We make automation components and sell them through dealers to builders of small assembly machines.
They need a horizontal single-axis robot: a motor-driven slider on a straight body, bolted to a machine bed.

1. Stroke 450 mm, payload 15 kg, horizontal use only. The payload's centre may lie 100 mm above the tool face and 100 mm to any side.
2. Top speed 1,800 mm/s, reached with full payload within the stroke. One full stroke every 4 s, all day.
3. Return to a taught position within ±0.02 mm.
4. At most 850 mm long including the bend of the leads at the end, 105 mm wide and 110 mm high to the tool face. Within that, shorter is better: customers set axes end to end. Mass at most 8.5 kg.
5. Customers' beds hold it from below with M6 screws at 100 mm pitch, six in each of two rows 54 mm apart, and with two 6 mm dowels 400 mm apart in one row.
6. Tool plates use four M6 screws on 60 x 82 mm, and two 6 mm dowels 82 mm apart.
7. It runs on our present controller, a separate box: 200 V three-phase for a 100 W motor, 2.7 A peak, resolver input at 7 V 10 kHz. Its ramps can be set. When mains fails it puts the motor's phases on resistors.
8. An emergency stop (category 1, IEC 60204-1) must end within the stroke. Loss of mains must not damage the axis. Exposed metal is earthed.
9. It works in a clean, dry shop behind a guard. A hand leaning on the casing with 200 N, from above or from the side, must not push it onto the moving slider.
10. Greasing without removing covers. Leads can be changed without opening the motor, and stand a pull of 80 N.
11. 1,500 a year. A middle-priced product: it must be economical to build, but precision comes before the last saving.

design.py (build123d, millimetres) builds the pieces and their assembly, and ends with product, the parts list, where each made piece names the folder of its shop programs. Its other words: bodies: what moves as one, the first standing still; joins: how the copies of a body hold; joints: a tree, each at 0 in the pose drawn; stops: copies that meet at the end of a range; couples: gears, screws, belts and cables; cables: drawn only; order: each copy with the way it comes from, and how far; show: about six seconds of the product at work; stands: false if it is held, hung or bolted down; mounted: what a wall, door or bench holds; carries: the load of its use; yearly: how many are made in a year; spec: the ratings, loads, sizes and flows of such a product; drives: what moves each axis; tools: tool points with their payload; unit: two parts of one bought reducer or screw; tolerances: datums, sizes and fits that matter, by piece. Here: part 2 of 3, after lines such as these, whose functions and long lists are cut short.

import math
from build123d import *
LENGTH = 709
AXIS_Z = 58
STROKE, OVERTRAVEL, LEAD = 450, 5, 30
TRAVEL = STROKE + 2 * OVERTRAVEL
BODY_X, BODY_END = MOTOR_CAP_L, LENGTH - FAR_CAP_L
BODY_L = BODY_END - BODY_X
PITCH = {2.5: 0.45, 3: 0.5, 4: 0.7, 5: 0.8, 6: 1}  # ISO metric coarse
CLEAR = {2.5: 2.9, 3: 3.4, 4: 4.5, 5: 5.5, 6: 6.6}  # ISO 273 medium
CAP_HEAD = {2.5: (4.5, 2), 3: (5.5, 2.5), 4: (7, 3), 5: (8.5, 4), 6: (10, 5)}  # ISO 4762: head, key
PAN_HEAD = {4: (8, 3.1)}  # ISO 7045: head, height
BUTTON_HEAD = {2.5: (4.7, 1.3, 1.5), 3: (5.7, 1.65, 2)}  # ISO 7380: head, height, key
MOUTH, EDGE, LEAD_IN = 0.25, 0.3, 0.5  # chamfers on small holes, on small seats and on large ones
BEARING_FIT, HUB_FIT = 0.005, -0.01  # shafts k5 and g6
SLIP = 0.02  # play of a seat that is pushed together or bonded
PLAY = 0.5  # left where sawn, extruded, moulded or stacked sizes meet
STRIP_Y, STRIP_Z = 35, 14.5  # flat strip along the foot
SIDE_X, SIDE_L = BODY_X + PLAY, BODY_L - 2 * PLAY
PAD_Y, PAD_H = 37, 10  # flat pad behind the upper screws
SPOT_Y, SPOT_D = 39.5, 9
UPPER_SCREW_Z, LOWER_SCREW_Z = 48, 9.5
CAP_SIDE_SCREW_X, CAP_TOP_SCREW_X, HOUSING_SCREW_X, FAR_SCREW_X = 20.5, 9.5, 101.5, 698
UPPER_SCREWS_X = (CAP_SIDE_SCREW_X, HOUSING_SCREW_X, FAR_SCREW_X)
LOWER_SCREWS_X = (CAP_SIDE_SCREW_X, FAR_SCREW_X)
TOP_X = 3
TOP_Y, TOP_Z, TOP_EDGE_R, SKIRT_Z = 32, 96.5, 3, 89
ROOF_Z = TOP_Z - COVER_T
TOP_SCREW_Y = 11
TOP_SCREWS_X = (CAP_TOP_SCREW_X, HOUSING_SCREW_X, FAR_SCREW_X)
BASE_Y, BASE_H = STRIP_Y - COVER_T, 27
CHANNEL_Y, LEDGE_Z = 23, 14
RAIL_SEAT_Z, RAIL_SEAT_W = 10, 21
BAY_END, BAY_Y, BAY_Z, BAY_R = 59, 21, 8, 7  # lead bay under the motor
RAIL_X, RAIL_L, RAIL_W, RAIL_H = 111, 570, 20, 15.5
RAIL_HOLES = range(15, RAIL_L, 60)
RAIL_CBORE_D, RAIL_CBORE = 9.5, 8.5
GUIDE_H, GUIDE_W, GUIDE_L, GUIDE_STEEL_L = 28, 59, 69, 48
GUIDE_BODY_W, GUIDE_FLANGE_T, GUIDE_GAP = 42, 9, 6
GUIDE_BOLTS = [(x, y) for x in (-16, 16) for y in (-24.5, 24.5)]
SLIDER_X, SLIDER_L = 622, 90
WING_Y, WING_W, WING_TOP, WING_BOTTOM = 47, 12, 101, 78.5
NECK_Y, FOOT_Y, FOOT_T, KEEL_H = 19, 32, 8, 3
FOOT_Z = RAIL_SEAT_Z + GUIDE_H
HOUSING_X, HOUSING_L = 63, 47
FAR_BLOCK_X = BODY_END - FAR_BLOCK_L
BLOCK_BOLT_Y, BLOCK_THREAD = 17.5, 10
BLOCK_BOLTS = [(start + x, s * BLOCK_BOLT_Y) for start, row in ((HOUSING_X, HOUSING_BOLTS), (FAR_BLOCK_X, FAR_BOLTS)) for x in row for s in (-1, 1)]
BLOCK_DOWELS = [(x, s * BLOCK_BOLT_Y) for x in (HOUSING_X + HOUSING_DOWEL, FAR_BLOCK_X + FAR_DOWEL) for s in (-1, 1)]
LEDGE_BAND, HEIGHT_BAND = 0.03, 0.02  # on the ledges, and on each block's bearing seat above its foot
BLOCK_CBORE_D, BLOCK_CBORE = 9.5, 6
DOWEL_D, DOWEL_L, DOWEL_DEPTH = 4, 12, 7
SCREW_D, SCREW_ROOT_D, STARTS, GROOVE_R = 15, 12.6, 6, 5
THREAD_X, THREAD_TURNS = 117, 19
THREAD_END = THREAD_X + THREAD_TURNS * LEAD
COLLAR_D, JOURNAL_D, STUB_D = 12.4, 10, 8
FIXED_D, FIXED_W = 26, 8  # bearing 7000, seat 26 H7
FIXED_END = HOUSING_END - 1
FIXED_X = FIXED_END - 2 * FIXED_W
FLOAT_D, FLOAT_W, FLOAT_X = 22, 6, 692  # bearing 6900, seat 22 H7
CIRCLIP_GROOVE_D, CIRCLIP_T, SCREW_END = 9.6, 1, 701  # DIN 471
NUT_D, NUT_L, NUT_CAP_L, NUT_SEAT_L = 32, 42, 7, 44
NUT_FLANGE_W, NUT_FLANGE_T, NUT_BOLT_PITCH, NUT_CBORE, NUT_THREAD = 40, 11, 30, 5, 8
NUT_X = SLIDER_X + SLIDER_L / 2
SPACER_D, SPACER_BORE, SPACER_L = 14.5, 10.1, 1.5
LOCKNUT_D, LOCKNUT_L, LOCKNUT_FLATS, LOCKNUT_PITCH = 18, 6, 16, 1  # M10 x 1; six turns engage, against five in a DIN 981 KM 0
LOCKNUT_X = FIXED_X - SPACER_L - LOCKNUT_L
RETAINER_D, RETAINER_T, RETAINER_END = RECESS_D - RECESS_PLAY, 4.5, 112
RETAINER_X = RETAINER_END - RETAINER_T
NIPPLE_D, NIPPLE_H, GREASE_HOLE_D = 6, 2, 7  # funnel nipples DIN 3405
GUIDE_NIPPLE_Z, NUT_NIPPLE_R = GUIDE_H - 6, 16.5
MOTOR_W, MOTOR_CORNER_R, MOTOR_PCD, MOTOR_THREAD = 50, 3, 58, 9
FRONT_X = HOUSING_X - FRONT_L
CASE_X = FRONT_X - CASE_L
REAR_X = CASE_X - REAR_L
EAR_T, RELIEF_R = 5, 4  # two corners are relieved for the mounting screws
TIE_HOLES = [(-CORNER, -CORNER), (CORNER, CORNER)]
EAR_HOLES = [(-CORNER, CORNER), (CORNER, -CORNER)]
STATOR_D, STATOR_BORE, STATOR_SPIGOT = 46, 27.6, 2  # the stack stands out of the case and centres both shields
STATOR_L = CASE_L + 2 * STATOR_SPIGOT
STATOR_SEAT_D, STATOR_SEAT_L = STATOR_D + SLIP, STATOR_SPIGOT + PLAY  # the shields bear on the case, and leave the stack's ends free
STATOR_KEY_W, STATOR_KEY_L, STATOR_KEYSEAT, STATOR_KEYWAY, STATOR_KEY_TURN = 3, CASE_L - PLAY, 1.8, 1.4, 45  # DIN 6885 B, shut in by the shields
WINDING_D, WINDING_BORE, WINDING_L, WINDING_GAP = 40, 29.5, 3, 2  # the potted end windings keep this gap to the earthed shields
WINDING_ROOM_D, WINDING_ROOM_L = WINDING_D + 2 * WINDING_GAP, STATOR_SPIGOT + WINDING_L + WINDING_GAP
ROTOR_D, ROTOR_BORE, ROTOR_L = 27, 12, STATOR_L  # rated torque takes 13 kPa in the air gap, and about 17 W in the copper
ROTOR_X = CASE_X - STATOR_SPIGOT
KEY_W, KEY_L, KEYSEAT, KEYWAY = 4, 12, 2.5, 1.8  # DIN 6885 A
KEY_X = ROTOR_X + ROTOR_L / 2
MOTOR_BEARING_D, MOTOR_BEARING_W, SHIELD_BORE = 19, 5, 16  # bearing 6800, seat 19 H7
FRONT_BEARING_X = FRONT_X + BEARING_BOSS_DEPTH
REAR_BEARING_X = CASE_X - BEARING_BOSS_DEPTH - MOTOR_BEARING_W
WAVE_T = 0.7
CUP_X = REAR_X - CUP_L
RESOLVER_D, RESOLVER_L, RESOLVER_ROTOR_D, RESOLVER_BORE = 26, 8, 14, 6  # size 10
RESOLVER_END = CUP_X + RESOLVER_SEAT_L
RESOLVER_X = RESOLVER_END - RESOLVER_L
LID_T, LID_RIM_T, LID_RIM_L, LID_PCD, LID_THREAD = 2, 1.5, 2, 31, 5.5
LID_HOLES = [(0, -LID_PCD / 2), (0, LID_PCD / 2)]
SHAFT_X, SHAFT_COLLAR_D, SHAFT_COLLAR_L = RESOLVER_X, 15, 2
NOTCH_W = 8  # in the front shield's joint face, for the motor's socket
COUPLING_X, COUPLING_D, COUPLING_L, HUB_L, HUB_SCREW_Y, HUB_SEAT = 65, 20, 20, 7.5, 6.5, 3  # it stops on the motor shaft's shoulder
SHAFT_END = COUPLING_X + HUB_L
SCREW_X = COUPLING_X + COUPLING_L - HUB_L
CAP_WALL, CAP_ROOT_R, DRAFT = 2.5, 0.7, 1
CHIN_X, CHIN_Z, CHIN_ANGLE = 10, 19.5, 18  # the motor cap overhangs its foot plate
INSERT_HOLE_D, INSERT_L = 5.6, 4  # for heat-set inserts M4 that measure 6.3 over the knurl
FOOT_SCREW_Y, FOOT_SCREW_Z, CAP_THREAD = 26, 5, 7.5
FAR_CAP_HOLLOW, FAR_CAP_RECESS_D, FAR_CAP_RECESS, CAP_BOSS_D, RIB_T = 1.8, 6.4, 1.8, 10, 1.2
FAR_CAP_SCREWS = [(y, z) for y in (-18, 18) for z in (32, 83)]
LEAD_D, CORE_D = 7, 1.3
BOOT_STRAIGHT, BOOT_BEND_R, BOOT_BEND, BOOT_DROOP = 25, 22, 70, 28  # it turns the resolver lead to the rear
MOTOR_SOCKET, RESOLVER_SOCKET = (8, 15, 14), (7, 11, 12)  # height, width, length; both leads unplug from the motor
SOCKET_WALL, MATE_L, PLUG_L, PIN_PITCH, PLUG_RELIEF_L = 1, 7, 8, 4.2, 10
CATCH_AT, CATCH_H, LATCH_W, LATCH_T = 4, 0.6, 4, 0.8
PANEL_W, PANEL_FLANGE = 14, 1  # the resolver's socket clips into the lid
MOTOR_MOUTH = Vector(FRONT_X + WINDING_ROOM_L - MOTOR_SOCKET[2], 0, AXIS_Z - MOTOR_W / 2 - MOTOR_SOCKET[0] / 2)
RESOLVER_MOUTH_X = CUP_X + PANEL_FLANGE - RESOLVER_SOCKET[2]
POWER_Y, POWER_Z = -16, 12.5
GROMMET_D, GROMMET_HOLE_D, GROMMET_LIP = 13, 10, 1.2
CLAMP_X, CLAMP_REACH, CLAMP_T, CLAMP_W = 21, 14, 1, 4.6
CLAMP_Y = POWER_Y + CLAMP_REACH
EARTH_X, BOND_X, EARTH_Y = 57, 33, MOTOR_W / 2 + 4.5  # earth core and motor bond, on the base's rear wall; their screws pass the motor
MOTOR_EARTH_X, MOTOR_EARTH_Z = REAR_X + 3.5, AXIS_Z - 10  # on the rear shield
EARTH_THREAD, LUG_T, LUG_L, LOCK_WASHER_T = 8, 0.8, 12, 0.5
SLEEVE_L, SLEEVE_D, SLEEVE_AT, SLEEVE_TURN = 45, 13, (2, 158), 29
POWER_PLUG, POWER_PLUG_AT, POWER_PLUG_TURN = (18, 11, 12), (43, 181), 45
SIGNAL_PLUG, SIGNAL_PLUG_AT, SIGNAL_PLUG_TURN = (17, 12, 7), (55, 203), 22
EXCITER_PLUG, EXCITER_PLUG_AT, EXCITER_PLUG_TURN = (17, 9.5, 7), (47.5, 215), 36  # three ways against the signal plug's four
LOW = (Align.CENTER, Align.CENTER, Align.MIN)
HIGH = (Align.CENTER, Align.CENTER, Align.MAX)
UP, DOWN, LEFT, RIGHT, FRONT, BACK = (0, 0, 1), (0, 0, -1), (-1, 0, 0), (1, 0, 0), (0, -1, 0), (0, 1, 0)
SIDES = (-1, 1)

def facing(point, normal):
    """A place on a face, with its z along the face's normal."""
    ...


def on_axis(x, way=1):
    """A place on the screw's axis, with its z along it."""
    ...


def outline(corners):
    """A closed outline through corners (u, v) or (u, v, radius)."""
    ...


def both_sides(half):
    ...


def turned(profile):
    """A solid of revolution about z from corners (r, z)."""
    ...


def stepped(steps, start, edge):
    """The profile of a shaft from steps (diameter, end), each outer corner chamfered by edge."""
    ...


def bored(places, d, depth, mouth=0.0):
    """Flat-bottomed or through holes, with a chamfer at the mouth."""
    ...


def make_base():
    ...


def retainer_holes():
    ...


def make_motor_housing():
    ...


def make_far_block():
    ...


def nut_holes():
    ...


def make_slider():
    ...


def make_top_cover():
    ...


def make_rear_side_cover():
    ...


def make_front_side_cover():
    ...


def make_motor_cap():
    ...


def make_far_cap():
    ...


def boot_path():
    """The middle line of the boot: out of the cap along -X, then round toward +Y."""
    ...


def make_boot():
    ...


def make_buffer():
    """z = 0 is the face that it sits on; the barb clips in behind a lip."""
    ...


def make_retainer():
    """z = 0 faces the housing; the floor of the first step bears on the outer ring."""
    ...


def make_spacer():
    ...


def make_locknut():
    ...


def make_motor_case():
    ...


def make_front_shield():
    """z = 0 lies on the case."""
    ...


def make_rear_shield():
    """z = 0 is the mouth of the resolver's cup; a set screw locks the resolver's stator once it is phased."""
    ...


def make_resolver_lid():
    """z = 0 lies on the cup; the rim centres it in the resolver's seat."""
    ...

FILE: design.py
def shaft_steps():
    """Diameter and end of each step: resolver, rear journal, rotor seat, collar, shoulder, front journal, coupling end."""
    steps = [(RESOLVER_BORE - SLIP, RESOLVER_END), (JOURNAL_D + BEARING_FIT, REAR_BEARING_X + MOTOR_BEARING_W), (ROTOR_BORE - SLIP, ROTOR_X + ROTOR_L),
             (SHAFT_COLLAR_D, ROTOR_X + ROTOR_L + SHAFT_COLLAR_L), (ROTOR_BORE, FRONT_BEARING_X), (JOURNAL_D + BEARING_FIT, COUPLING_X),
             (STUB_D + HUB_FIT, SHAFT_END)]
    return [(d, x - SHAFT_X) for d, x in steps]


def make_key():
    """It lies in the rotor seat, on the shaft's -x side; z = 0 is its middle."""
    with BuildPart() as key:
        with BuildSketch(Plane.YZ.offset(KEYSEAT - ROTOR_BORE / 2)):
            SlotOverall(KEY_L, KEY_W, rotation=90)
        extrude(amount=-KEY_W)
    return key.part


def make_motor_shaft():
    with BuildPart() as shaft:
        revolve(Plane.XZ * outline(stepped(shaft_steps(), 0, EDGE)), Axis.Z)
        with Locations((0, 0, KEY_X - SHAFT_X)):
            add(make_key(), mode=Mode.SUBTRACT)
    return shaft.part


# ---------------------------------------------------------------- bought drive parts, to usual catalogue sizes
def ring(bore, outside, width, edge=0.0):
    with BuildPart() as part:
        Cylinder(outside / 2, width, align=LOW)
        if edge:
            chamfer(part.edges().filter_by(GeomType.CIRCLE), edge)
        Hole(bore / 2)
    return part.part


def make_bearing(bore, split_d, outside, width):
    ball = (outside - bore) / 7
    track = split_d / 2 + 0.65 * ball
    with BuildPart() as inner:
        add(ring(bore, split_d, width))
        with Locations((0, 0, width / 2)):
            Torus(track, ball, mode=Mode.SUBTRACT)
    with BuildPart() as outer:
        add(ring(split_d + 0.1, outside, width, 0.3))
        with Locations((0, 0, width / 2)):
            Torus(track, ball - 0.05)
        bored([(0, 0, width), facing((0, 0, 0), DOWN)], outside - (split_d - bore), 0.3)
    return inner.part, outer.part


def make_stator():
    with BuildPart() as stator:
        with BuildSketch():
            Circle(STATOR_D / 2)
            Circle(STATOR_BORE / 2, mode=Mode.SUBTRACT)
            with PolarLocations(STATOR_BORE / 2, 12):  # slot openings
                Rectangle(1.2, 1.2, mode=Mode.SUBTRACT)
            with PolarLocations(STATOR_D / 2, 1, STATOR_KEY_TURN):  # keyseat, behind a tooth
                Rectangle(2 * STATOR_KEYSEAT, STATOR_KEY_W, mode=Mode.SUBTRACT)
        extrude(amount=STATOR_L)
        for face, way in ((0, -1), (STATOR_L, 1)):  # end windings
            end = face + way * WINDING_L
            add(turned([(WINDING_BORE / 2, face), (WINDING_D / 2, face), (WINDING_D / 2, end, 1), (WINDING_BORE / 2, end, 1)]))
    return stator.part


def make_stator_key():
    """z = 0 stands on the front shield."""
    with BuildPart() as key:
        with PolarLocations(STATOR_D / 2 - STATOR_KEYSEAT, 1, STATOR_KEY_TURN):
            Box(STATOR_KEY_W, STATOR_KEY_W, STATOR_KEY_L, align=(Align.MIN, Align.CENTER, Align.MAX))
    return key.part


def make_rotor():
    with BuildPart() as rotor:
        with BuildSketch():
            Circle(ROTOR_D / 2)
            Circle(ROTOR_BORE / 2, mode=Mode.SUBTRACT)
            Rectangle(ROTOR_BORE / 2 + KEYWAY, KEY_W, align=(Align.MAX, Align.CENTER), mode=Mode.SUBTRACT)
            with PolarLocations(ROTOR_D / 2, 8):  # gaps between the magnets
                Rectangle(4, 1, mode=Mode.SUBTRACT)
        extrude(amount=ROTOR_L)
    return rotor.part


def make_resolver_stator():
    with BuildPart() as stator:
        add(ring(RESOLVER_ROTOR_D + 0.6, RESOLVER_D - 2 * SLIP, RESOLVER_L, 0.2))
        with PolarLocations(RESOLVER_ROTOR_D / 2 + 0.3, 8):
            Box(2, 1.2, RESOLVER_L, align=LOW, mode=Mode.SUBTRACT)
    return stator.part


def hub_screws():
    return [facing((-HUB_SEAT, HUB_SCREW_Y, z), LEFT) for z in (HUB_L / 2, COUPLING_L - HUB_L / 2)]


def make_coupling():
    with BuildPart() as coupling:
        with Locations((0, 0, 0), (0, 0, COUPLING_L - HUB_L)):
            add(ring(STUB_D, COUPLING_D, HUB_L, 0.3))
            Box(1, COUPLING_D, HUB_L, align=(Align.CENTER, Align.MIN, Align.MIN), mode=Mode.SUBTRACT)
        with BuildSketch(Plane.XY.offset(HUB_L)):  # the hubs' claws, with rubber bonded between them
            Circle(COUPLING_D / 2 - 0.5)
            Circle(STUB_D / 2 + 0.5, mode=Mode.SUBTRACT)
            with PolarLocations(COUPLING_D / 2, 6):
                Circle(1.2, mode=Mode.SUBTRACT)
        extrude(amount=COUPLING_L - 2 * HUB_L)
        bored(hub_screws(), 2.5, COUPLING_D)
        bored(hub_screws(), CLEAR[2.5], HUB_SEAT)
        with Locations(hub_screws()):
            Cylinder(2.4, COUPLING_D, align=LOW, mode=Mode.SUBTRACT)
    return coupling.part


def make_ball_screw():
    """z = 0 is where the grooves begin."""
    with BuildSketch() as section:
        Circle(SCREW_D / 2)
        with PolarLocations(SCREW_ROOT_D / 2 + GROOVE_R, STARTS):  # the grooves are Gothic arches
            Circle(GROOVE_R, mode=Mode.SUBTRACT)
    one_turn = Solid.extrude_linear_with_rotation(section.face(), (0, 0, 0), (0, 0, LEAD), 360)
    first, *flanks, last = one_turn.faces().sort_by(Axis.Z)
    turns = [Pos(0, 0, k * LEAD) for k in range(THREAD_TURNS)]
    groove = FLOAT_X + FLOAT_W
    drive_end = [(STUB_D, LOCKNUT_X), (JOURNAL_D, FIXED_END), (COLLAR_D, THREAD_X)]
    far_end = [(COLLAR_D, FLOAT_X), (JOURNAL_D, groove), (CIRCLIP_GROOVE_D, groove + CIRCLIP_T + 0.1), (JOURNAL_D, SCREW_END)]
    with BuildPart() as screw:
        add(Solid(Shell([first, turns[-1] * last, *(turn * face for turn in turns for face in flanks)])), clean=False)
        add([turned(stepped([(d, x - THREAD_X) for d, x in steps], start - THREAD_X, 0.3)) for steps, start in ((drive_end, SCREW_X), (far_end, THREAD_END))], clean=False)
    return screw.part


def grease_nipple():
    r = NIPPLE_D / 2
    return turned([(0, 0), (r, 0), (r, NIPPLE_H), (r - 0.7, NIPPLE_H), (0.7, 0.5), (0, 0.5)])


def make_ball_nut():
    """z = 0 is the flange's seating face; the body ends in a return cap."""
    nipple = grease_nipple()
    with BuildPart() as nut:
        Box(NUT_FLANGE_W, NUT_FLANGE_W, NUT_FLANGE_T, align=LOW)
        chamfer(nut.edges().filter_by(Axis.Z), 2)
        add(turned([(0, 0), (NUT_D / 2 - SLIP / 2, 0), (NUT_D / 2 - SLIP / 2, NUT_CAP_L - NUT_L), (NUT_D / 2 - 0.5, NUT_CAP_L - NUT_L - 0.5), (NUT_D / 2 - 0.5, -NUT_L, 1), (0, -NUT_L)]))
        Hole(SCREW_D / 2 + 0.1)  # balls, grooves and wipers fill this bore
        with Locations([(u, v, NUT_FLANGE_T) for u, v in nut_holes()]):
            CounterBoreHole(CLEAR[4] / 2, 4, NUT_CBORE)
        with Locations((-NUT_NIPPLE_R, 0, NUT_FLANGE_T)):
            add(nipple)
    return nut.part


def rail_section(play=0.0):
    """Two raceways on the shoulders and two under them."""
    half, top = RAIL_W / 2 + play, RAIL_H + play
    with BuildSketch() as section:
        add(outline(both_sides([(half - 0.5, 0), (half, 0.5), (half, 5), (half - 2.5, 7), (half - 2.5, 9 - play), (half, 11 - play), (half, top - 2), (half - 2, top)])))
        if not play:
            with Locations([(s * y, z) for s in SIDES for y, z in ((half - 0.2, top - 0.2), (half - 0.6, 9.2))]):
                Circle(1.6, mode=Mode.SUBTRACT)
    return section.sketch


def make_rail():
    with BuildPart() as rail:
        extrude(Plane.YZ * rail_section(), RAIL_L, dir=RIGHT)
        with Locations([(x, 0, RAIL_H) for x in RAIL_HOLES]):
            CounterBoreHole(3, RAIL_CBORE_D / 2, RAIL_CBORE)
    return rail.part


def make_guide_block():
    under, nipple = GUIDE_H - GUIDE_FLANGE_T, grease_nipple()
    with BuildPart() as block:
        extrude(Plane.YZ * outline(both_sides([(GUIDE_BODY_W / 2, GUIDE_GAP), (GUIDE_BODY_W / 2, under), (GUIDE_W / 2, under, 0.5), (GUIDE_W / 2, GUIDE_H, 0.5)])), GUIDE_STEEL_L / 2, both=True)
        with Locations((0, 0, GUIDE_GAP + 0.3)):
            Box(GUIDE_L - 4, GUIDE_BODY_W - 0.6, GUIDE_H - GUIDE_GAP - 1, align=LOW)  # return caps
            Box(GUIDE_L, GUIDE_BODY_W - 2, GUIDE_H - GUIDE_GAP - 2, align=LOW)  # end seals
        with Locations(facing((GUIDE_L / 2, 0, GUIDE_NIPPLE_Z), RIGHT)):
            add(nipple)
        extrude(Plane.YZ * rail_section(0.04), GUIDE_L, both=True, mode=Mode.SUBTRACT)
        bored([(x, y, GUIDE_H) for x, y in GUIDE_BOLTS], 6, GUIDE_FLANGE_T)
    return block.part


# ---------------------------------------------------------------- bought lead fittings
def make_grommet():
    """z = 0 to CAP_WALL is the groove."""
    bore, hole, lip = LEAD_D / 2, GROMMET_HOLE_D / 2, GROMMET_D / 2
    return turned([(bore, -GROMMET_LIP), (lip, -GROMMET_LIP, 0.8), (lip, 0), (hole, 0), (hole, CAP_WALL), (lip, CAP_WALL), (lip, CAP_WALL + GROMMET_LIP, 0.8), (bore, CAP_WALL + GROMMET_LIP)])


def make_lead_clamp():
    """A tie with a screw eye, drawn tight round the lead and trimmed; the origin is under its screw."""
    lead, head = (-CLAMP_REACH, POWER_Z - BAY_Z), LEAD_D / 2 + CLAMP_T / 2 - CLAMP_REACH
    with BuildPart() as clamp:
        with BuildSketch():  # eye
            Circle(4.5)
            Rectangle(7.5, -head, align=(Align.CENTER, Align.MAX))
        extrude(amount=2 * CLAMP_T)
        with Locations((0, head, 0)):  # locking head
            Box(7.5, 5, 5.5, align=(Align.CENTER, Align.MIN, Align.MIN))
        with BuildSketch(Plane.YZ), Locations(lead):  # strap
            Circle(LEAD_D / 2 + CLAMP_T)
            Circle(LEAD_D / 2, mode=Mode.SUBTRACT)
        extrude(amount=CLAMP_W / 2, both=True)
        Hole(2.15)
    return clamp.part


def keyed_nose(size, play=0.0):
    """The outline on which a plug enters its socket; one corner is cut off as a key."""
    u, v = (side / 2 - SOCKET_WALL - play for side in size[:2])
    return outline([(u, v), (-u, v), (-u, 1.5 - v), (1.5 - u, -v), (u, -v)])


def socket_shell(size):
    """z = 0 is the mouth; the catch for the plug's latch is on the +x side."""
    side = size[0] / 2
    with BuildPart() as shell:
        Box(*size, align=LOW)
        extrude(keyed_nose(size), MATE_L, dir=UP, mode=Mode.SUBTRACT)
        extrude(Plane.XZ * outline([(side, 1), (side + CATCH_H, CATCH_AT - 1), (side + CATCH_H, CATCH_AT), (side, CATCH_AT)]), LATCH_W / 2, both=True)
    return shell.part


def make_motor_socket():
    """It hangs under the motor; its neck slides into the front shield's notch, where a lip and the case keep it."""
    axis, face, floor = MOTOR_MOUTH.Z - AXIS_Z, FRONT_X - MOTOR_MOUTH.X, MOTOR_SOCKET[2]
    lip, wall, stack, flat = (axis + r for r in (WINDING_ROOM_D / 2 - 1.2, WINDING_ROOM_D / 2, STATOR_SEAT_D / 2 + 0.1, MOTOR_W / 2))
    step = face + STATOR_SPIGOT + 0.2
    with BuildPart() as socket:
        add(socket_shell(MOTOR_SOCKET))
        extrude(Plane.XZ * outline([(flat, face), (flat, floor), (lip, floor), (lip, step), (stack, step), (stack, face)]), NOTCH_W / 2 - SLIP, both=True)
        with BuildSketch(Plane.XY.offset(step)):
            with Locations((axis, 0)):
                Circle(wall - axis - SLIP)
                Circle(lip - axis, mode=Mode.SUBTRACT)
            Rectangle(-axis, NOTCH_W + 4, mode=Mode.INTERSECT)
        extrude(amount=floor - step)
        with Locations((0, 0, face + STATOR_SPIGOT + WINDING_L / 2)):  # the way of the three tails
            Box(-axis, 4 * CORE_D, CORE_D + 0.3, align=(Align.MAX, Align.CENTER, Align.CENTER), mode=Mode.SUBTRACT)
    return socket.part


def make_resolver_socket():
    """Pushed through the lid from inside, up to its flange; two ears spring out behind."""
    height, width, length = RESOLVER_SOCKET
    panel, side, tip = length - PANEL_FLANGE - LID_T, width / 2, PANEL_W / 2 + CATCH_H
    with BuildPart() as socket:
        add(socket_shell(RESOLVER_SOCKET))
        with Locations((0, 0, panel)):
            Box(height, PANEL_W, LID_T, align=LOW)
        with Locations((0, 0, length)):
            Box(height + 2, PANEL_W + 2, PANEL_FLANGE, align=HIGH)
        for s in SIDES:
            ear = [(side, 0), (side + LATCH_T, 0), (tip, panel), (tip - 0.5, panel), (tip - 0.5, panel - 0.3), (tip - LATCH_T, panel - 0.3), (side + 0.3, 1.5), (side, 1.5)]
            extrude(Plane.YZ * outline([(s * y, z) for y, z in ear]), LATCH_W / 2, both=True)
    return socket.part


def make_lead_plug(size, relief=0):
    """z = 0 meets the socket's mouth; a thumb on the latch's tail lifts its hook. relief: the length that is moulded onto the lead's sheath."""
    side = size[0] / 2
    under, hook = side + CATCH_H + 0.1, side + 0.1
    latch = [(side, -5), (under, -5), (under, -PLUG_L), (under + LATCH_T, -PLUG_L), (under + LATCH_T, CATCH_AT + 2.5), (under, CATCH_AT + 2.5), (hook, CATCH_AT + 1),
             (hook, CATCH_AT), (under, CATCH_AT), (under, -4), (side, -4)]
    with BuildPart() as plug:
        with Locations((side, 0, 0)):
            Box(size[0] - 0.3, size[1], PLUG_L, align=(Align.MAX, Align.CENTER, Align.MAX))
        extrude(keyed_nose(size, SLIP), MATE_L - PLAY, dir=UP)
        extrude(Plane.XZ * outline(latch), LATCH_W / 2, both=True)
        if relief:
            with Locations((0, 0, -PLUG_L)):
                Cone(LEAD_D / 2 + 0.2, LEAD_D / 2 + 0.5, relief, align=HIGH)
    return plug.part


def make_toothed_washer():
    with BuildPart() as washer:
        add(ring(4.3, 8, LOCK_WASHER_T))
        with PolarLocations(4, 9):
            Box(2, 0.9, LOCK_WASHER_T, align=LOW, mode=Mode.SUBTRACT)
    return washer.part


def make_earth_lug():
    with BuildPart() as lug:
        with BuildSketch():
            Circle(4)
            Rectangle(LUG_L, 3, align=(Align.MIN, Align.CENTER))
        extrude(amount=LUG_T)
        with Locations(facing((LUG_L, 0, 2), LEFT)):  # crimp barrel
            add(ring(1.6, 3.6, 5))
        Hole(2.15)
    return lug.part


def make_sleeve():
    return turned([(LEAD_D / 2, 0), (LEAD_D / 2 + 0.8, 0), (SLEEVE_D / 2, SLEEVE_L / 2, 20), (SLEEVE_D / 2, SLEEVE_L), (SLEEVE_D / 2 - 0.8, SLEEVE_L), (SLEEVE_D / 2 - 0.8, SLEEVE_L / 2, 20)])


def make_plug(size, columns, rows):
    """A keyed, latching housing that lies on z = 0; its wires enter at x = 0."""
    length, width, height = size
    with BuildPart() as plug:
        Box(length, width, height, align=(Align.MIN, Align.CENTER, Align.MIN))
        chamfer(plug.edges().filter_by(Axis.X).group_by(Axis.Z)[-1], 1)  # key
        latch = [(0.25 * length, height), (0.4 * length, height), (0.45 * length, height + 1), (length, height + 1.4), (length, height + 2.4), (0.35 * length, height + 2)]
        extrude(Plane.XZ * outline(latch), 2, both=True)
        with BuildSketch(Plane.YZ.offset(length)):
            with Locations((0, height / 2)), GridLocations((width - 2) / columns, (height - 2) / rows, columns, rows):
                Rectangle((width - 2) / columns - 0.8, 3)
        extrude(amount=-length / 2, mode=Mode.SUBTRACT)
        with Locations([(0, s * width / 2, height / 2) for s in SIDES]):  # grip flutes
            Box(length, 1, 1.5, mode=Mode.SUBTRACT)
    return plug.part


# ---------------------------------------------------------------- standard fasteners
def shank(d, length):
    return [(0, -length), (0.38 * d, -length), (d / 2, 0.12 * d - length)]


def socket_screw(profile, key, top, depth):
    with BuildPart() as screw:
        add(turned(profile))
        with BuildSketch(Plane.XY.offset(top)):
            RegularPolygon(key / 2, 6, major_radius=False)
        extrude(amount=-depth, mode=Mode.SUBTRACT)
    return screw.part


def make_cap_screw(d, length):
    head, key = CAP_HEAD[d]
    return socket_screw(shank(d, length) + [(d / 2, 0), (head / 2, 0), (head / 2, 0.9 * d), (0.45 * head, d), (0, d)], key, d, 0.55 * d)


def make_button_screw(d, length):
    head, high, key = BUTTON_HEAD[d]
    return socket_screw(shank(d, length) + [(d / 2, 0), (head / 2, 0), (head / 2, 0.25 * high), (0.32 * head, high, 0.6 * high), (0, high)], key, high, 0.7 * high)


def make_countersunk_screw(d, length):
    return socket_screw(shank(d, length) + [(d / 2, -0.62 * d), (1.12 * d, 0), (0, 0)], 2.5, 0, 0.44 * d)


def make_set_screw(d, length):
    return socket_screw(shank(d, length) + [(d / 2, 0), (0, 0)], d / 2, 0, d / 2)


def make_pan_screw(d, length):
    head, high = PAN_HEAD[d]
    with BuildPart() as screw:
        add(turned(shank(d, length) + [(d / 2, 0), (head / 2, 0), (head / 2, high, 0.56 * high), (0, high)]))
        recess = outline(both_sides([(0.12 * d, 0.3 * high), (0.54 * d, high)]))
        for plane in (Plane.XZ, Plane.YZ):
            extrude(plane * recess, 0.12 * d, both=True, mode=Mode.SUBTRACT)
    return screw.part


def make_dowel():
    return turned(stepped([(DOWEL_D, DOWEL_L)], 0, 0.4))


def make_insert():
    with BuildPart() as insert:
        Cylinder(INSERT_HOLE_D / 2, INSERT_L, align=HIGH)
        with Locations((0, 0, 0), (0, 0, -INSERT_L / 2)):
            Cylinder(INSERT_HOLE_D / 2 + 0.04, INSERT_L / 3, align=HIGH)
        Hole(2)
    return insert.part


def make_circlip():
    with BuildPart() as clip:
        with BuildSketch():
            with Locations((0.3, 0)):
                Circle(6.3)
            with Locations([(-6.3, s * 1.9) for s in SIDES]):
                Circle(1.5)
                Circle(0.6, mode=Mode.SUBTRACT)
            Circle(CIRCLIP_GROOVE_D / 2, mode=Mode.SUBTRACT)
            Rectangle(10, 1, align=(Align.MAX, Align.CENTER), mode=Mode.SUBTRACT)
        extrude(amount=CIRCLIP_T)
    return clip.part


# ---------------------------------------------------------------- where the leads run
def heading(turn):
    return Vector(1, 0, 0).rotate(Axis.Z, turn)


def run(d, finish, *points):
    """A cable on the frame through points (place, direction)."""
    return {"d": d, "finish": finish, "through": [["frame", list(Vector(p)), list(Vector(way).normalized())] for p, way in points]}


BOOT_PLACE = Location((0, 0, AXIS_Z), (-BOOT_DROOP, 0, 0))
BOOT_LINE = BOOT_PLACE * boot_path()
SLEEVE_START = Vector(*SLEEVE_AT, SLEEVE_D / 2)
POWER_SHEATH_END = SLEEVE_START + heading(SLEEVE_TURN) * SLEEVE_L / 2
STRIPPED = Vector(CLAMP_X + 4, POWER_Y, POWER_Z)  # where the power lead's sheath ends under the motor
MOTOR_SOCKET_PLACE = Location(MOTOR_MOUTH, (0, 90, 0))
RESOLVER_SOCKET_PLACE = on_axis(RESOLVER_MOUTH_X) * Rot(0, 0, 180)
SHEATH_END, SHEATH_TURN = Vector(26, 188, LEAD_D / 2), 32
EARTH_POINTS = [Plane((EARTH_X, EARTH_Y, BASE_H), x_dir=FRONT, z_dir=UP), Plane((BOND_X, EARTH_Y, BASE_H), x_dir=RIGHT, z_dir=UP),
                Plane((MOTOR_EARTH_X, MOTOR_W / 2, MOTOR_EARTH_Z), x_dir=RIGHT, z_dir=BACK)]


def motor_cores():
    """U, V and W run from the sheath to the motor's plug, and as the stator's tails from its socket to the end winding."""
    phases = []
    for colour, k in (("red", -1), ("white", 0), ("black", 1)):
        apart = Vector(0, k * (CORE_D + 0.05), 0)
        pin = MOTOR_MOUTH + (-PLUG_L, k * PIN_PITCH, 0)
        tail = Vector(FRONT_X + STATOR_SPIGOT + WINDING_L / 2, apart.Y, MOTOR_MOUTH.Z)
        phases.append(run(CORE_D, f"{colour} plastic", (STRIPPED + apart + (0, 0, 1), RIGHT), ((STRIPPED + pin) / 2, (0, pin.Y - POWER_Y, pin.Z - POWER_Z)), (pin, RIGHT)))
        phases.append(run(CORE_D, f"{colour} plastic", (tail, UP), ((tail.X, tail.Y, AXIS_Z - WINDING_D / 2), UP)))
    return phases


def earth_wires():
    """The lead's earth core goes to the base; a bond runs from the base to the motor's frame."""
    earth, base, motor = (point.from_local_coords((LUG_L, 0, 2)) for point in EARTH_POINTS)
    return [run(CORE_D, "green plastic", (STRIPPED - (0, 0, 1), RIGHT), ((EARTH_X - 6, 0, POWER_Z), (1, 1, 0.2)), (earth - (0, 5, 6), UP), (earth, BACK)),
            run(CORE_D, "green plastic", (base, RIGHT), ((base.X + 6, (base.Y + motor.Y) / 2, base.Z + 8), UP), (motor, LEFT))]


def plug_cores():
    """Inside the sleeve the power lead's four cores spread to the four ways of its plug."""
    cores = []
    for colour, a, b in (("red", -1, -1), ("white", 1, -1), ("black", 1, 1), ("green", -1, 1)):
        start = POWER_SHEATH_END + (heading(SLEEVE_TURN + 90) * a + (0, 0, b)) * 1.2
        end = Vector(*POWER_PLUG_AT, POWER_PLUG[2] / 2) + (heading(POWER_PLUG_TURN + 90) * a + (0, 0, b)) * 2.3
        cores.append(run(CORE_D, f"{colour} plastic", (start, heading(SLEEVE_TURN)), (end, heading(POWER_PLUG_TURN))))
    return cores


def resolver_tails():
    """Behind the lid the three pairs fan out from the socket to the resolver's terminals, clear of its rotor."""
    tails, start = [], CUP_X + PANEL_FLANGE
    for k, colour in enumerate(("yellow", "blue", "red", "black", "white", "pink")):
        out = Vector(UP).rotate(Axis.X, 60 * k)
        way = [(start, 3, RIGHT), ((start + RESOLVER_X) / 2, 6, out), (RESOLVER_X, 9, RIGHT)]
        tails.append(run(0.6, f"{colour} plastic", *[(out * r + (x, 0, AXIS_Z), along) for x, r, along in way]))
    return tails


def resolver_cores():
    """Sine and cosine pairs to one plug; the exciter pair and the shield to the other."""
    colours = [("yellow", "blue", "red", "black"), ("white", "pink", "grey")]
    cores = []
    for at, turn, names, shift in zip((SIGNAL_PLUG_AT, EXCITER_PLUG_AT), (SIGNAL_PLUG_TURN, EXCITER_PLUG_TURN), colours, (-1.2, 1.2)):
        for k, colour in enumerate(names):
            start = SHEATH_END + heading(SHEATH_TURN + 90) * shift + Vector(0, 0, 1.2 * (k - 1.5))
            end = Vector(*at, SIGNAL_PLUG[2] / 2) + heading(turn + 90) * 2.5 * (k - (len(names) - 1) / 2)
            cores.append(run(1, f"{colour} plastic", (start, heading(SHEATH_TURN)), (end, heading(turn))))
    return cores


def copies(name, first, last=None):
    return [f"{name}-{k}" for k in (range(first, last + 1) if last else range(1, first + 1))]


def put(names, way, travel):
    return {"put": [names] if isinstance(names, str) else names, "from": way, "travel": travel}


def put_with_washer(screw, washer, way):
    """A screw that comes with its toothed washer on it."""
    return [{"group": screw.lower(), "steps": [put(screw, UP, 20), put(f"Toothed washer-{washer}", [-k for k in way], 20)]}, put(f"@{screw.lower()}", way, 60)]


def thread(male, d, start, end, pitch=None):
    return {"male": male, "d": d, "pitch": pitch or PITCH[d], "from": start, "to": end}


def centre_height(x, d):
    """A block's bearing seat is placed from its foot."""
    return {"datums": [[x, 0, LEDGE_Z]], "features": [{"at": [x, 0, AXIS_Z], "d": d, "size": "H7", "position": HEIGHT_BAND}]}


def made(folder, material, finish):
    return {"folder": folder, "material": material, "finish": finish}


def bought(name, material, finish, grams, **more):
    return {"bought": name, "material": material, "finish": finish, "grams": grams, **more}

if __name__ == "__main__":
    fixed_inner, fixed_outer = make_bearing(JOURNAL_D, 15.1, FIXED_D, FIXED_W)
    float_inner, float_outer = make_bearing(JOURNAL_D, 13.8, FLOAT_D, FLOAT_W)
    motor_inner, motor_outer = make_bearing(JOURNAL_D, 12.9, MOTOR_BEARING_D, MOTOR_BEARING_W)
    buffer, dowel, insert = make_buffer(), make_dowel(), make_insert()
    cover_screw, tie_screw, foot_screw = make_pan_screw(4, 8), make_cap_screw(3, 40), make_button_screw(3, 10)
    m6x16, m5x16, m4x12, hub_screw = (make_cap_screw(*size) for size in ((6, 16), (5, 16), (4, 12), (2.5, 8)))
    retainer_screw, far_cap_screw, lid_screw = make_countersunk_screw(4, 12), make_button_screw(3, 8), make_button_screw(2.5, 6)
    set_screw, earth_lug, toothed_washer = make_set_screw(3, 4), make_earth_lug(), make_toothed_washer()
    cover_seats = [facing((x, s * y, z), (0, s, 0)) for s in SIDES for y, z, row in ((STRIP_Y, LOWER_SCREW_Z, LOWER_SCREWS_X), (SPOT_Y, UPPER_SCREW_Z, UPPER_SCREWS_X)) for x in row]
    cover_seats += [Location((x, s * TOP_SCREW_Y, TOP_Z)) for x in reversed(TOP_SCREWS_X) for s in reversed(SIDES)]
    earthing = (0, 5, 10)  # under each cover's first screw a toothed washer bites through the anodising
    assembly = Compound(children=[
        Location((BODY_X, 0, 0)) * make_base(),  # Base-1
        Location((RAIL_X, 0, RAIL_SEAT_Z)) * make_rail(),  # Rail-1
        *[Location((RAIL_X + x, 0, RAIL_SEAT_Z + RAIL_H - RAIL_CBORE)) * m5x16 for x in RAIL_HOLES],  # Rail bolt
        *[Location((x, y, LEDGE_Z - DOWEL_DEPTH)) * dowel for x, y in BLOCK_DOWELS],  # Dowel
        Location((HOUSING_X, 0, 0)) * make_motor_housing(),  # Motor housing-1
        Location((FAR_BLOCK_X, 0, 0)) * make_far_block(),  # Far block-1
        *[facing((x, y, BLOCK_CBORE), DOWN) * m5x16 for x, y in BLOCK_BOLTS],  # Block bolt
        Location((SLIDER_X, 0, RAIL_SEAT_Z)) * make_guide_block(),  # Guide block-1
        Location((SLIDER_X, 0, 0)) * make_slider(),  # Slider-1
        *[Location((SLIDER_X + x, y, FOOT_Z + FOOT_T)) * m6x16 for x, y in GUIDE_BOLTS],  # Slider bolt
        on_axis(NUT_X) * make_ball_nut(),  # Ball nut-1
        *[on_axis(NUT_X + NUT_FLANGE_T - NUT_CBORE) * Pos(p) * m4x12 for p in nut_holes()],  # Flange bolt
        on_axis(THREAD_X) * make_ball_screw(),  # Ball screw-1
        *[on_axis(x) * fixed_inner for x in (FIXED_X, FIXED_X + FIXED_W)],  # Fixed bearing inner
        *[on_axis(x) * fixed_outer for x in (FIXED_X, FIXED_X + FIXED_W)],  # Fixed bearing outer
        on_axis(FIXED_X - SPACER_L) * make_spacer(),  # Spacer-1
        on_axis(LOCKNUT_X) * make_locknut(),  # Locknut-1
        Location((LOCKNUT_X + LOCKNUT_L / 2, 0, AXIS_Z + LOCKNUT_D / 2)) * set_screw,  # Set screw-1
        on_axis(RETAINER_X) * make_retainer(),  # Retainer-1
        *[on_axis(RETAINER_END) * Pos(p) * retainer_screw for p in retainer_holes()],  # Retainer screw
        *[place * buffer for place in (on_axis(RETAINER_END), on_axis(FAR_BLOCK_X, -1))],  # Buffer
        on_axis(FLOAT_X) * float_inner,  # Far bearing inner-1
        on_axis(FLOAT_X) * float_outer,  # Far bearing outer-1
        on_axis(FLOAT_X + FLOAT_W) * make_circlip(),  # Circlip-1
        on_axis(COUPLING_X) * make_coupling(),  # Coupling-1
        *[on_axis(COUPLING_X) * place * hub_screw for place in hub_screws()],  # Hub screw
        on_axis(FRONT_X) * make_front_shield(),  # Front shield-1
        on_axis(CASE_X) * make_motor_case(),  # Motor case-1
        on_axis(CUP_X) * make_rear_shield(),  # Rear shield-1
        on_axis(CASE_X - STATOR_SPIGOT) * make_stator(),  # Motor stator-1
        on_axis(FRONT_X) * make_stator_key(),  # Stator key-1
        on_axis(ROTOR_X) * make_rotor(),  # Motor rotor-1
        on_axis(SHAFT_X) * make_motor_shaft(),  # Motor shaft-1
        on_axis(KEY_X) * make_key(),  # Rotor key-1
        *[on_axis(x) * motor_inner for x in (REAR_BEARING_X, FRONT_BEARING_X)],  # Motor bearing inner
        *[on_axis(x) * motor_outer for x in (REAR_BEARING_X, FRONT_BEARING_X)],  # Motor bearing outer
        on_axis(REAR_BEARING_X - WAVE_T) * ring(SHIELD_BORE - 0.5, MOTOR_BEARING_D - 0.3, WAVE_T),  # Wave washer-1
        on_axis(RESOLVER_X) * make_resolver_stator(),  # Resolver stator-1
        on_axis(RESOLVER_X) * ring(RESOLVER_BORE, RESOLVER_ROTOR_D, RESOLVER_L, 0.3),  # Resolver rotor-1
        Location((RESOLVER_X + RESOLVER_L / 2, 0, AXIS_Z + RESOLVER_D / 2 + 4)) * set_screw,  # Set screw-2
        on_axis(CUP_X) * make_resolver_lid(),  # Resolver lid-1
        RESOLVER_SOCKET_PLACE * make_resolver_socket(),  # Resolver socket-1
        RESOLVER_SOCKET_PLACE * make_lead_plug(RESOLVER_SOCKET, PLUG_RELIEF_L),  # Resolver plug-1
        *[on_axis(CUP_X - LID_T, -1) * Pos(p) * lid_screw for p in LID_HOLES],  # Lid screw
        *[facing((REAR_X, v, AXIS_Z - u), LEFT) * tie_screw for u, v in TIE_HOLES],  # Tie screw
        *[facing((HOUSING_X - EAR_T, v, AXIS_Z - u), LEFT) * m4x12 for u, v in EAR_HOLES],  # Motor bolt
        Location((0, 0, 0)) * make_motor_cap(),  # Motor cap-1
        *[Location((CAP_TOP_SCREW_X, s * TOP_SCREW_Y, ROOF_Z)) * insert for s in SIDES],  # Insert
        *[facing((CAP_SIDE_SCREW_X, s * PAD_Y, UPPER_SCREW_Z), (0, s, 0)) * insert for s in SIDES],  # Insert
        *[facing((CHIN_X, s * FOOT_SCREW_Y, FOOT_SCREW_Z), LEFT) * foot_screw for s in SIDES],  # Motor cap screw
        Location((BODY_END, 0, 0)) * make_far_cap(),  # Far cap-1
        *[facing((LENGTH - FAR_CAP_RECESS, y, z), RIGHT) * far_cap_screw for y, z in FAR_CAP_SCREWS],  # Far cap screw
        Location((SIDE_X, 0, 0)) * make_front_side_cover(),  # Front side cover-1
        Location((SIDE_X, 0, 0)) * make_rear_side_cover(),  # Rear side cover-1
        Location((TOP_X, 0, 0)) * make_top_cover(),  # Top cover-1
        *[seat * Pos(0, 0, LOCK_WASHER_T * (k in earthing)) * cover_screw for k, seat in enumerate(cover_seats)],  # Cover screw
        BOOT_PLACE * make_boot(),  # Boot-1
        facing((CHIN_X, POWER_Y, POWER_Z), RIGHT) * make_grommet(),  # Grommet-1
        MOTOR_SOCKET_PLACE * make_motor_socket(),  # Motor socket-1
        MOTOR_SOCKET_PLACE * make_lead_plug(MOTOR_SOCKET),  # Motor plug-1
        Location((CLAMP_X, CLAMP_Y, BAY_Z)) * make_lead_clamp(),  # Lead clamp-1
        Location((CLAMP_X, CLAMP_Y, BAY_Z + 2 * CLAMP_T)) * cover_screw,  # Clamp screw-1
        *[point.location * earth_lug for point in EARTH_POINTS],  # Earth lug
        *[point.offset(LUG_T).location * toothed_washer for point in EARTH_POINTS],  # Toothed washer
        *[cover_seats[k] * toothed_washer for k in earthing],  # Toothed washer
        *[point.offset(LUG_T + LOCK_WASHER_T).location * cover_screw for point in EARTH_POINTS],  # Earth screw
        facing(SLEEVE_START, heading(SLEEVE_TURN)) * make_sleeve(),  # Lead sleeve-1
        Location((*POWER_PLUG_AT, 0), POWER_PLUG_TURN) * make_plug(POWER_PLUG, 2, 2),  # Power plug-1
        Location((*SIGNAL_PLUG_AT, 0), SIGNAL_PLUG_TURN) * make_plug(SIGNAL_PLUG, 4, 1),  # Signal plug-1
        Location((*EXCITER_PLUG_AT, 0), EXCITER_PLUG_TURN) * make_plug(EXCITER_PLUG, 3, 1),  # Exciter plug-1
    ])

PROFILE, BAR, SILVER, BLUE = "aluminium 6063-T6", "aluminium 6061-T6", "anodised aluminium", "#7db4d2 plastic"
GUIDE = "linear guide size 20, rail 570 long with one flanged ball block, four rows, class H, with grease nipple (EGW20CA type)"
BALL_SCREW = "rolled ball screw 15 x 30 C7 with end-cap nut and grease nipple, balls selected for an axial play of 0.01 at most, ends finished"
MOTOR = "frameless AC servo motor 46 x 22 stack, 200 V 100 W, 0.32 N m, windings potted in epoxy, class F, keyed"
RESOLVER = "frameless brushless resolver size 10, 7 V 10 kHz"
FIXED_BEARING = "angular contact ball bearing 7000 2RZ, 10 x 26 x 8, sealed on both sides and greased for life, matched for preload"

product = {
    "name": "Single-axis ball screw robot, 450 mm stroke",
    "yearly": 1500,
    "pieces": {
        # Base, housing, far block, slider, motor case and both shields are anodised before the last cut: their seats, fitted bores and threads stay bare and carry earth
        "Base": made("base", PROFILE, SILVER),
        "Motor housing": made("motor_housing", PROFILE, SILVER),
        "Far block": made("far_block", BAR, SILVER),
        "Slider": made("slider", PROFILE, SILVER),
        "Top cover": made("top_cover", PROFILE, SILVER),
        "Front side cover": made("front_side_cover", PROFILE, SILVER),
        "Rear side cover": made("rear_side_cover", PROFILE, SILVER),
        "Motor cap": made("motor_cap", "ABS V0", BLUE),
        "Far cap": made("far_cap", "ABS V0", BLUE),
        "Boot": made("boot", "rubber CR", "black rubber"),
        "Buffer": made("buffer", "TPU", "#b4601e plastic"),
        "Retainer": made("retainer", "free-cutting steel 11SMnPb30", "blackened steel"),
        "Spacer": made("spacer", "free-cutting steel 11SMnPb30", "blackened steel"),
        "Locknut": made("locknut", "free-cutting steel 11SMnPb30", "blackened steel"),
        "Front shield": made("front_shield", BAR, "#858183 anodised"),
        "Motor case": made("motor_case", PROFILE, "#3c383a anodised"),
        "Rear shield": made("rear_shield", BAR, "#3c383a anodised"),
        "Motor shaft": made("motor_shaft", "alloy steel 42CrMo4", "steel"),
        "Resolver lid": made("resolver_lid", "PBT-GF30 V0", "black plastic"),
        "Rail": bought(GUIDE, "steel", "steel", 1185),
        "Guide block": bought(GUIDE, "steel", "steel", 320, threads=[thread(False, 6, [x, y, GUIDE_H], [x, y, GUIDE_H - GUIDE_FLANGE_T]) for x, y in GUIDE_BOLTS]),
        "Ball screw": bought(BALL_SCREW, "steel", "#55585c steel", 740, threads=[thread(True, JOURNAL_D, [0, 0, FIXED_X - THREAD_X], [0, 0, LOCKNUT_X - THREAD_X], LOCKNUT_PITCH)]),
        "Ball nut": bought(BALL_SCREW, "steel", "blackened steel", 290),
        "Motor stator": bought(MOTOR, "steel", "copper", 190),
        "Motor rotor": bought(MOTOR, "steel", "steel", 77),
        "Resolver stator": bought(RESOLVER, "steel", "copper", 22),
        "Resolver rotor": bought(RESOLVER, "steel", "steel", 8),
        "Coupling": bought("clamping servo coupling 20 x 20 with rubber-bonded claws, no backlash, bores 8 and 8, 2.1 N m rated, takes 0.15 mm of offset", "aluminium", "aluminium", 14,
                           threads=[thread(False, 2.5, [0.5, HUB_SCREW_Y, z], [7, HUB_SCREW_Y, z]) for z in (HUB_L / 2, COUPLING_L - HUB_L / 2)]),
        "Fixed bearing inner": bought(FIXED_BEARING, "steel", "steel", 6),
        "Fixed bearing outer": bought(FIXED_BEARING, "steel", "steel", 13),
        "Far bearing inner": {"bought": "BEARING 6900"},  # this and the motor's bearings are shielded (ZZ) and greased for life
        "Far bearing outer": {"bought": "BEARING 6900"},
        "Motor bearing inner": {"bought": "BEARING 6800"},
        "Motor bearing outer": {"bought": "BEARING 6800"},
        "Wave washer": bought("wave washer for a 19 mm bearing seat, 1.5 high when free", "spring steel", "blackened steel", 0.2, flexible=True),
        "Rotor key": bought("parallel key DIN 6885 A 4 x 4 x 12", "steel", "steel", 1.4),
        "Stator key": bought("parallel key DIN 6885 B 3 x 3, cut 17.5 long", "steel", "steel", 1.2),
        "Circlip": bought("circlip DIN 471 10 x 1", "spring steel", "blackened steel", 0.4, flexible=True),
        # Screws in metal are set with threadlocker, but for those that carry earth; the cover screws and those in or on plastics have a nylon patch
        "Rail bolt": {"bought": "ISO4762 M5x16"},
        "Block bolt": {"bought": "ISO4762 M5x16"},
        "Slider bolt": {"bought": "ISO4762 M6x16"},
        "Flange bolt": {"bought": "ISO4762 M4x12"},
        "Motor bolt": {"bought": "ISO4762 M4x12"},
        "Hub screw": {"bought": "ISO4762 M2.5x8"},  # 1 N m; they come in the coupling, and are only tightened at their step
        "Retainer screw": {"bought": "ISO10642 M4x12"},  # 0.6 N m, crosswise
        "Set screw": {"bought": "ISO4026 M3x4"},  # with a brass tip that spares the thread and the resolver
        "Tie screw": {"bought": "ISO4762 M3x40", "finish": "zinc steel"},
        "Lid screw": {"bought": "ISO7380 M2.5x6"},
        "Motor cap screw": {"bought": "ISO7380 M3x10"},
        "Far cap screw": {"bought": "ISO7380 M3x8"},
        "Cover screw": {"bought": "ISO7045 M4x8, with a nylon locking patch (thread lock DIN 267-28)"},  # their grip is short; a dry patch spares the ABS cap and leaves metal contact for earth
        "Clamp screw": {"bought": "ISO7045 M4x8"},
        "Earth screw": {"bought": "ISO7045 M4x8"},
        "Dowel": {"bought": "ISO2338 4x12"},
        "Insert": bought("knurled heat-set insert M4 x 4, 6.3 over the knurl, for a 5.6 hole", "brass", "brass", 0.5, threads=[thread(False, 4, [0, 0, 0], [0, 0, -INSERT_L])]),
        "Grommet": bought("rubber grommet for a 7 mm lead in a 10 mm hole", "rubber", "black rubber", 0.5),
        "Lead clamp": bought("nylon cable clamp: a tie with an M4 screw eye", "PA6", "white plastic", 0.6),
        "Motor socket": bought("3-pin keyed motor socket for U, V and W, 300 V 7 A", "PA6", "white plastic", 2),
        "Motor plug": bought("3-pin keyed latching connector for U, V and W, 300 V 7 A", "PA6", "white plastic", 1.5),
        "Resolver socket": bought("8-pin keyed snap-in panel socket for signals, 2 mm pitch, 30 V", "PA6", "black plastic", 1),
        "Resolver plug": bought("8-pin keyed latching signal connector, 30 V, with a strain relief moulded onto its 7 mm lead", "PA6", "black plastic", 2),
        "Toothed washer": bought("toothed lock washer DIN 6797 M4, captive on its screw", "spring steel", "zinc steel", 0.1),
        "Earth lug": bought("crimp ring terminal M4, earth", "copper", "tin", 0.8),
        "Lead sleeve": bought("soft vinyl cable sleeve 13 x 45", "PVC", "black plastic", 1.5, flexible=True),
        "Power plug": bought("4-pin latching motor plug, three phases and earth (PE), 300 V 7 A", "PA6", "#f1e8c4 plastic", 3),
        "Signal plug": bought("4-pin latching signal connector, 2.5 mm pitch", "PA6", "black plastic", 1.5),
        "Exciter plug": bought("3-pin latching signal connector, 2.5 mm pitch", "PA6", "black plastic", 1.2),
    },
    # Machining sets the screw parallel to the rail in height; sideways it is aligned at assembly.
    "tolerances": {
        "Base": {"datums": [[BODY_L / 2, -RAIL_W / 4, RAIL_SEAT_Z]], "features": [{"at": [BODY_L / 2, s * BLOCK_BOLT_Y, LEDGE_Z], "place": LEDGE_BAND / 2} for s in SIDES]},
        "Motor housing": centre_height(FIXED_X + FIXED_W - HOUSING_X, FIXED_D),
        "Far block": centre_height(FLOAT_X - FAR_BLOCK_X, FLOAT_D),
    },
    "bodies": {
        "frame": ["Base-1"],
        "slider": ["Slider-1", "Guide block-1", "Ball nut-1", *copies("Slider bolt", 4), *copies("Flange bolt", 4)],
        "screw": ["Ball screw-1", *copies("Fixed bearing inner", 2), "Spacer-1", "Locknut-1", "Set screw-1", "Far bearing inner-1", "Circlip-1", "Coupling-1", *copies("Hub screw", 2),
                  "Motor shaft-1", "Rotor key-1", "Motor rotor-1", "Resolver rotor-1", *copies("Motor bearing inner", 2)],
    },
    "joins": [
        *[[name, "Motor cap-1", "press"] for name in copies("Insert", 4)],  # knurled, and melted in with a hot tip
        *[[name, "Motor shaft-1", "press"] for name in copies("Motor bearing inner", 2)],  # against shoulders, where the wave washer keeps them
        *[[name, "Motor shaft-1", "glue"] for name in ("Motor rotor-1", "Resolver rotor-1")],  # against shoulders, with retaining compound for 150 C
        ["Motor stator-1", "Motor case-1", "press"],  # a shrink fit, with a key
        ["Resolver socket-1", "Resolver lid-1", "snap"], ["Resolver plug-1", "Resolver socket-1", "snap"], ["Resolver plug-1", "Resolver lid-1", "snap"], ["Motor plug-1", "Motor socket-1", "snap"],
        ["Coupling-1", "Motor shaft-1", "clamp"], ["Coupling-1", "Ball screw-1", "clamp"],
        ["Buffer-1", "Retainer-1", "snap"], ["Buffer-2", "Far block-1", "snap"],
        ["Boot-1", "Motor cap-1", "snap"], ["Grommet-1", "Motor cap-1", "snap"], ["Circlip-1", "Ball screw-1", "snap"],
    ],
    "joints": [
        {"name": "slide", "type": "slide", "on": "frame", "moves": "slider", "at": [SLIDER_X, 0, RAIL_SEAT_Z + RAIL_H], "axis": RIGHT, "range": [-TRAVEL, 0]},
        {"name": "screw", "type": "hinge", "on": "frame", "moves": "screw", "at": [FIXED_X + FIXED_W, 0, AXIS_Z], "axis": RIGHT},
    ],
    # The buffers take homing and a knock of 2 J. From speed the motor stops the slider, also in an emergency or without mains: see the stop circuit below.
    "stops": [{"joint": "slide", "at": -TRAVEL, "between": ["Slider-1", "Buffer-1"]}, {"joint": "slide", "at": 0, "between": ["Ball nut-1", "Buffer-2"]}],
    "couples": [{"follows": "screw", "drive": "slide", "ratio": -360 / LEAD, "between": ["Ball screw-1", "Ball nut-1"], "unit": True}],
    # 0.32 N m rated (to 3,000 rpm) and 0.95 N m peak on a lead of 30 mm, less a sixth in friction; 3,600 rpm at most.
    # With its payload the axis moves 17.5 kg, at 3.2 m/s2 on rated force and 9.5 m/s2 on peak force; the controller's ramps are 7.2 m/s2 at most.
    "drives": [{"joint": "slide", "by": ["Motor stator-1", "Motor rotor-1"], "rated": 56, "peak": 166, "speed": 1800, "brake": False}],
    "tools": [{"on": "Slider-1", "at": [SLIDER_X, 0, WING_TOP], "payload_kg": 15}],
    # The separate controller (single-phase 200 V, 400 VA) holds fuse, amplifier, overload trip, braking resistors, resolver input, battery and stop circuit; the body has no board.
    # Motor rail: amplifier, 3 x 200 V, 0.9 A rated and 2.7 A peak -> power plug (7 A) -> lead 4 x 0.5 mm2 -> motor plug and socket (7 A) -> stator U, V, W.
    # Earth: power plug -> earth core -> base -> bond -> motor frame, each on a screw of its own; the covers by their toothed washers.
    # Resolver rail: controller, 7 V 10 kHz, 50 mA -> exciter plug (3 ways: R1, R2, shield) -> shielded lead of three pairs -> resolver plug and socket; sine and cosine return by the signal plug (4 ways).
    # Stop circuit: the stop button and the guard's door give a stop of category 1 (IEC 60204-1). The amplifier brakes at peak current, from 1.8 m/s in 0.2 s and 170 mm,
    # which is shorter than any ramp and so ends inside the stroke; a safety relay then opens the motor rail after 0.3 s.
    # Dynamic brake: whenever the rail opens, also on a trip or loss of mains, the contactor's break contacts put U, V and W on resistors (2.7 A and 200 N at 1.8 m/s).
    # The loaded slider then stops within 240 mm, and from any point of a ramp reaches a buffer with less than 2 J.
    # There is no holding brake, fan or switch: homing runs against a buffer.
    "cables": [
        run(LEAD_D, "black rubber", (STRIPPED, LEFT), ((CHIN_X - 6, POWER_Y, POWER_Z), LEFT),
            ((-19, -20, 27), (-3, -0.9, 4)), ((-28, -22, 46), (-1.8, 0.3, 5)), ((-37, 7, 70), (-0.4, 5, 0.1)), ((-37, 45, 57), (0.5, 5, -2.4)), ((-29, 85, 38), (1, 5, -3)),
            ((-23, 128, 12), (1.6, 5, -2)), (SLEEVE_START, heading(SLEEVE_TURN)), (POWER_SHEATH_END, heading(SLEEVE_TURN))),
        run(LEAD_D, "black rubber", ((RESOLVER_MOUTH_X - PLUG_L - PLUG_RELIEF_L, 0, AXIS_Z), LEFT), *[(BOOT_LINE @ t, BOOT_LINE % t) for t in (0.48, 0.74, 1)],
            ((-54, 38, 33), (-0.9, 5, -4)), ((-56, 68, 11), (0.2, 5, -2.8)), ((-52, 97, 3.6), (1.3, 5, 0)), ((-42, 124, 3.6), (2.4, 5, 0)), ((-15, 162, 3.6), (4, 4, 0)),
            (SHEATH_END, heading(SHEATH_TURN))),
        *resolver_cores(),
        *resolver_tails(),
        *plug_cores(),
        *motor_cores(),
        *earth_wires(),
    ],
    "order": [
        put("Base-1", UP, 30),
        put("Rail-1", UP, 30),
        put(copies("Rail bolt", len(RAIL_HOLES)), UP, 40),
        put("Guide block-1", RIGHT, 130),
        put(copies("Dowel", len(BLOCK_DOWELS)), UP, 30),  # m6 in H7, shut in between base and blocks
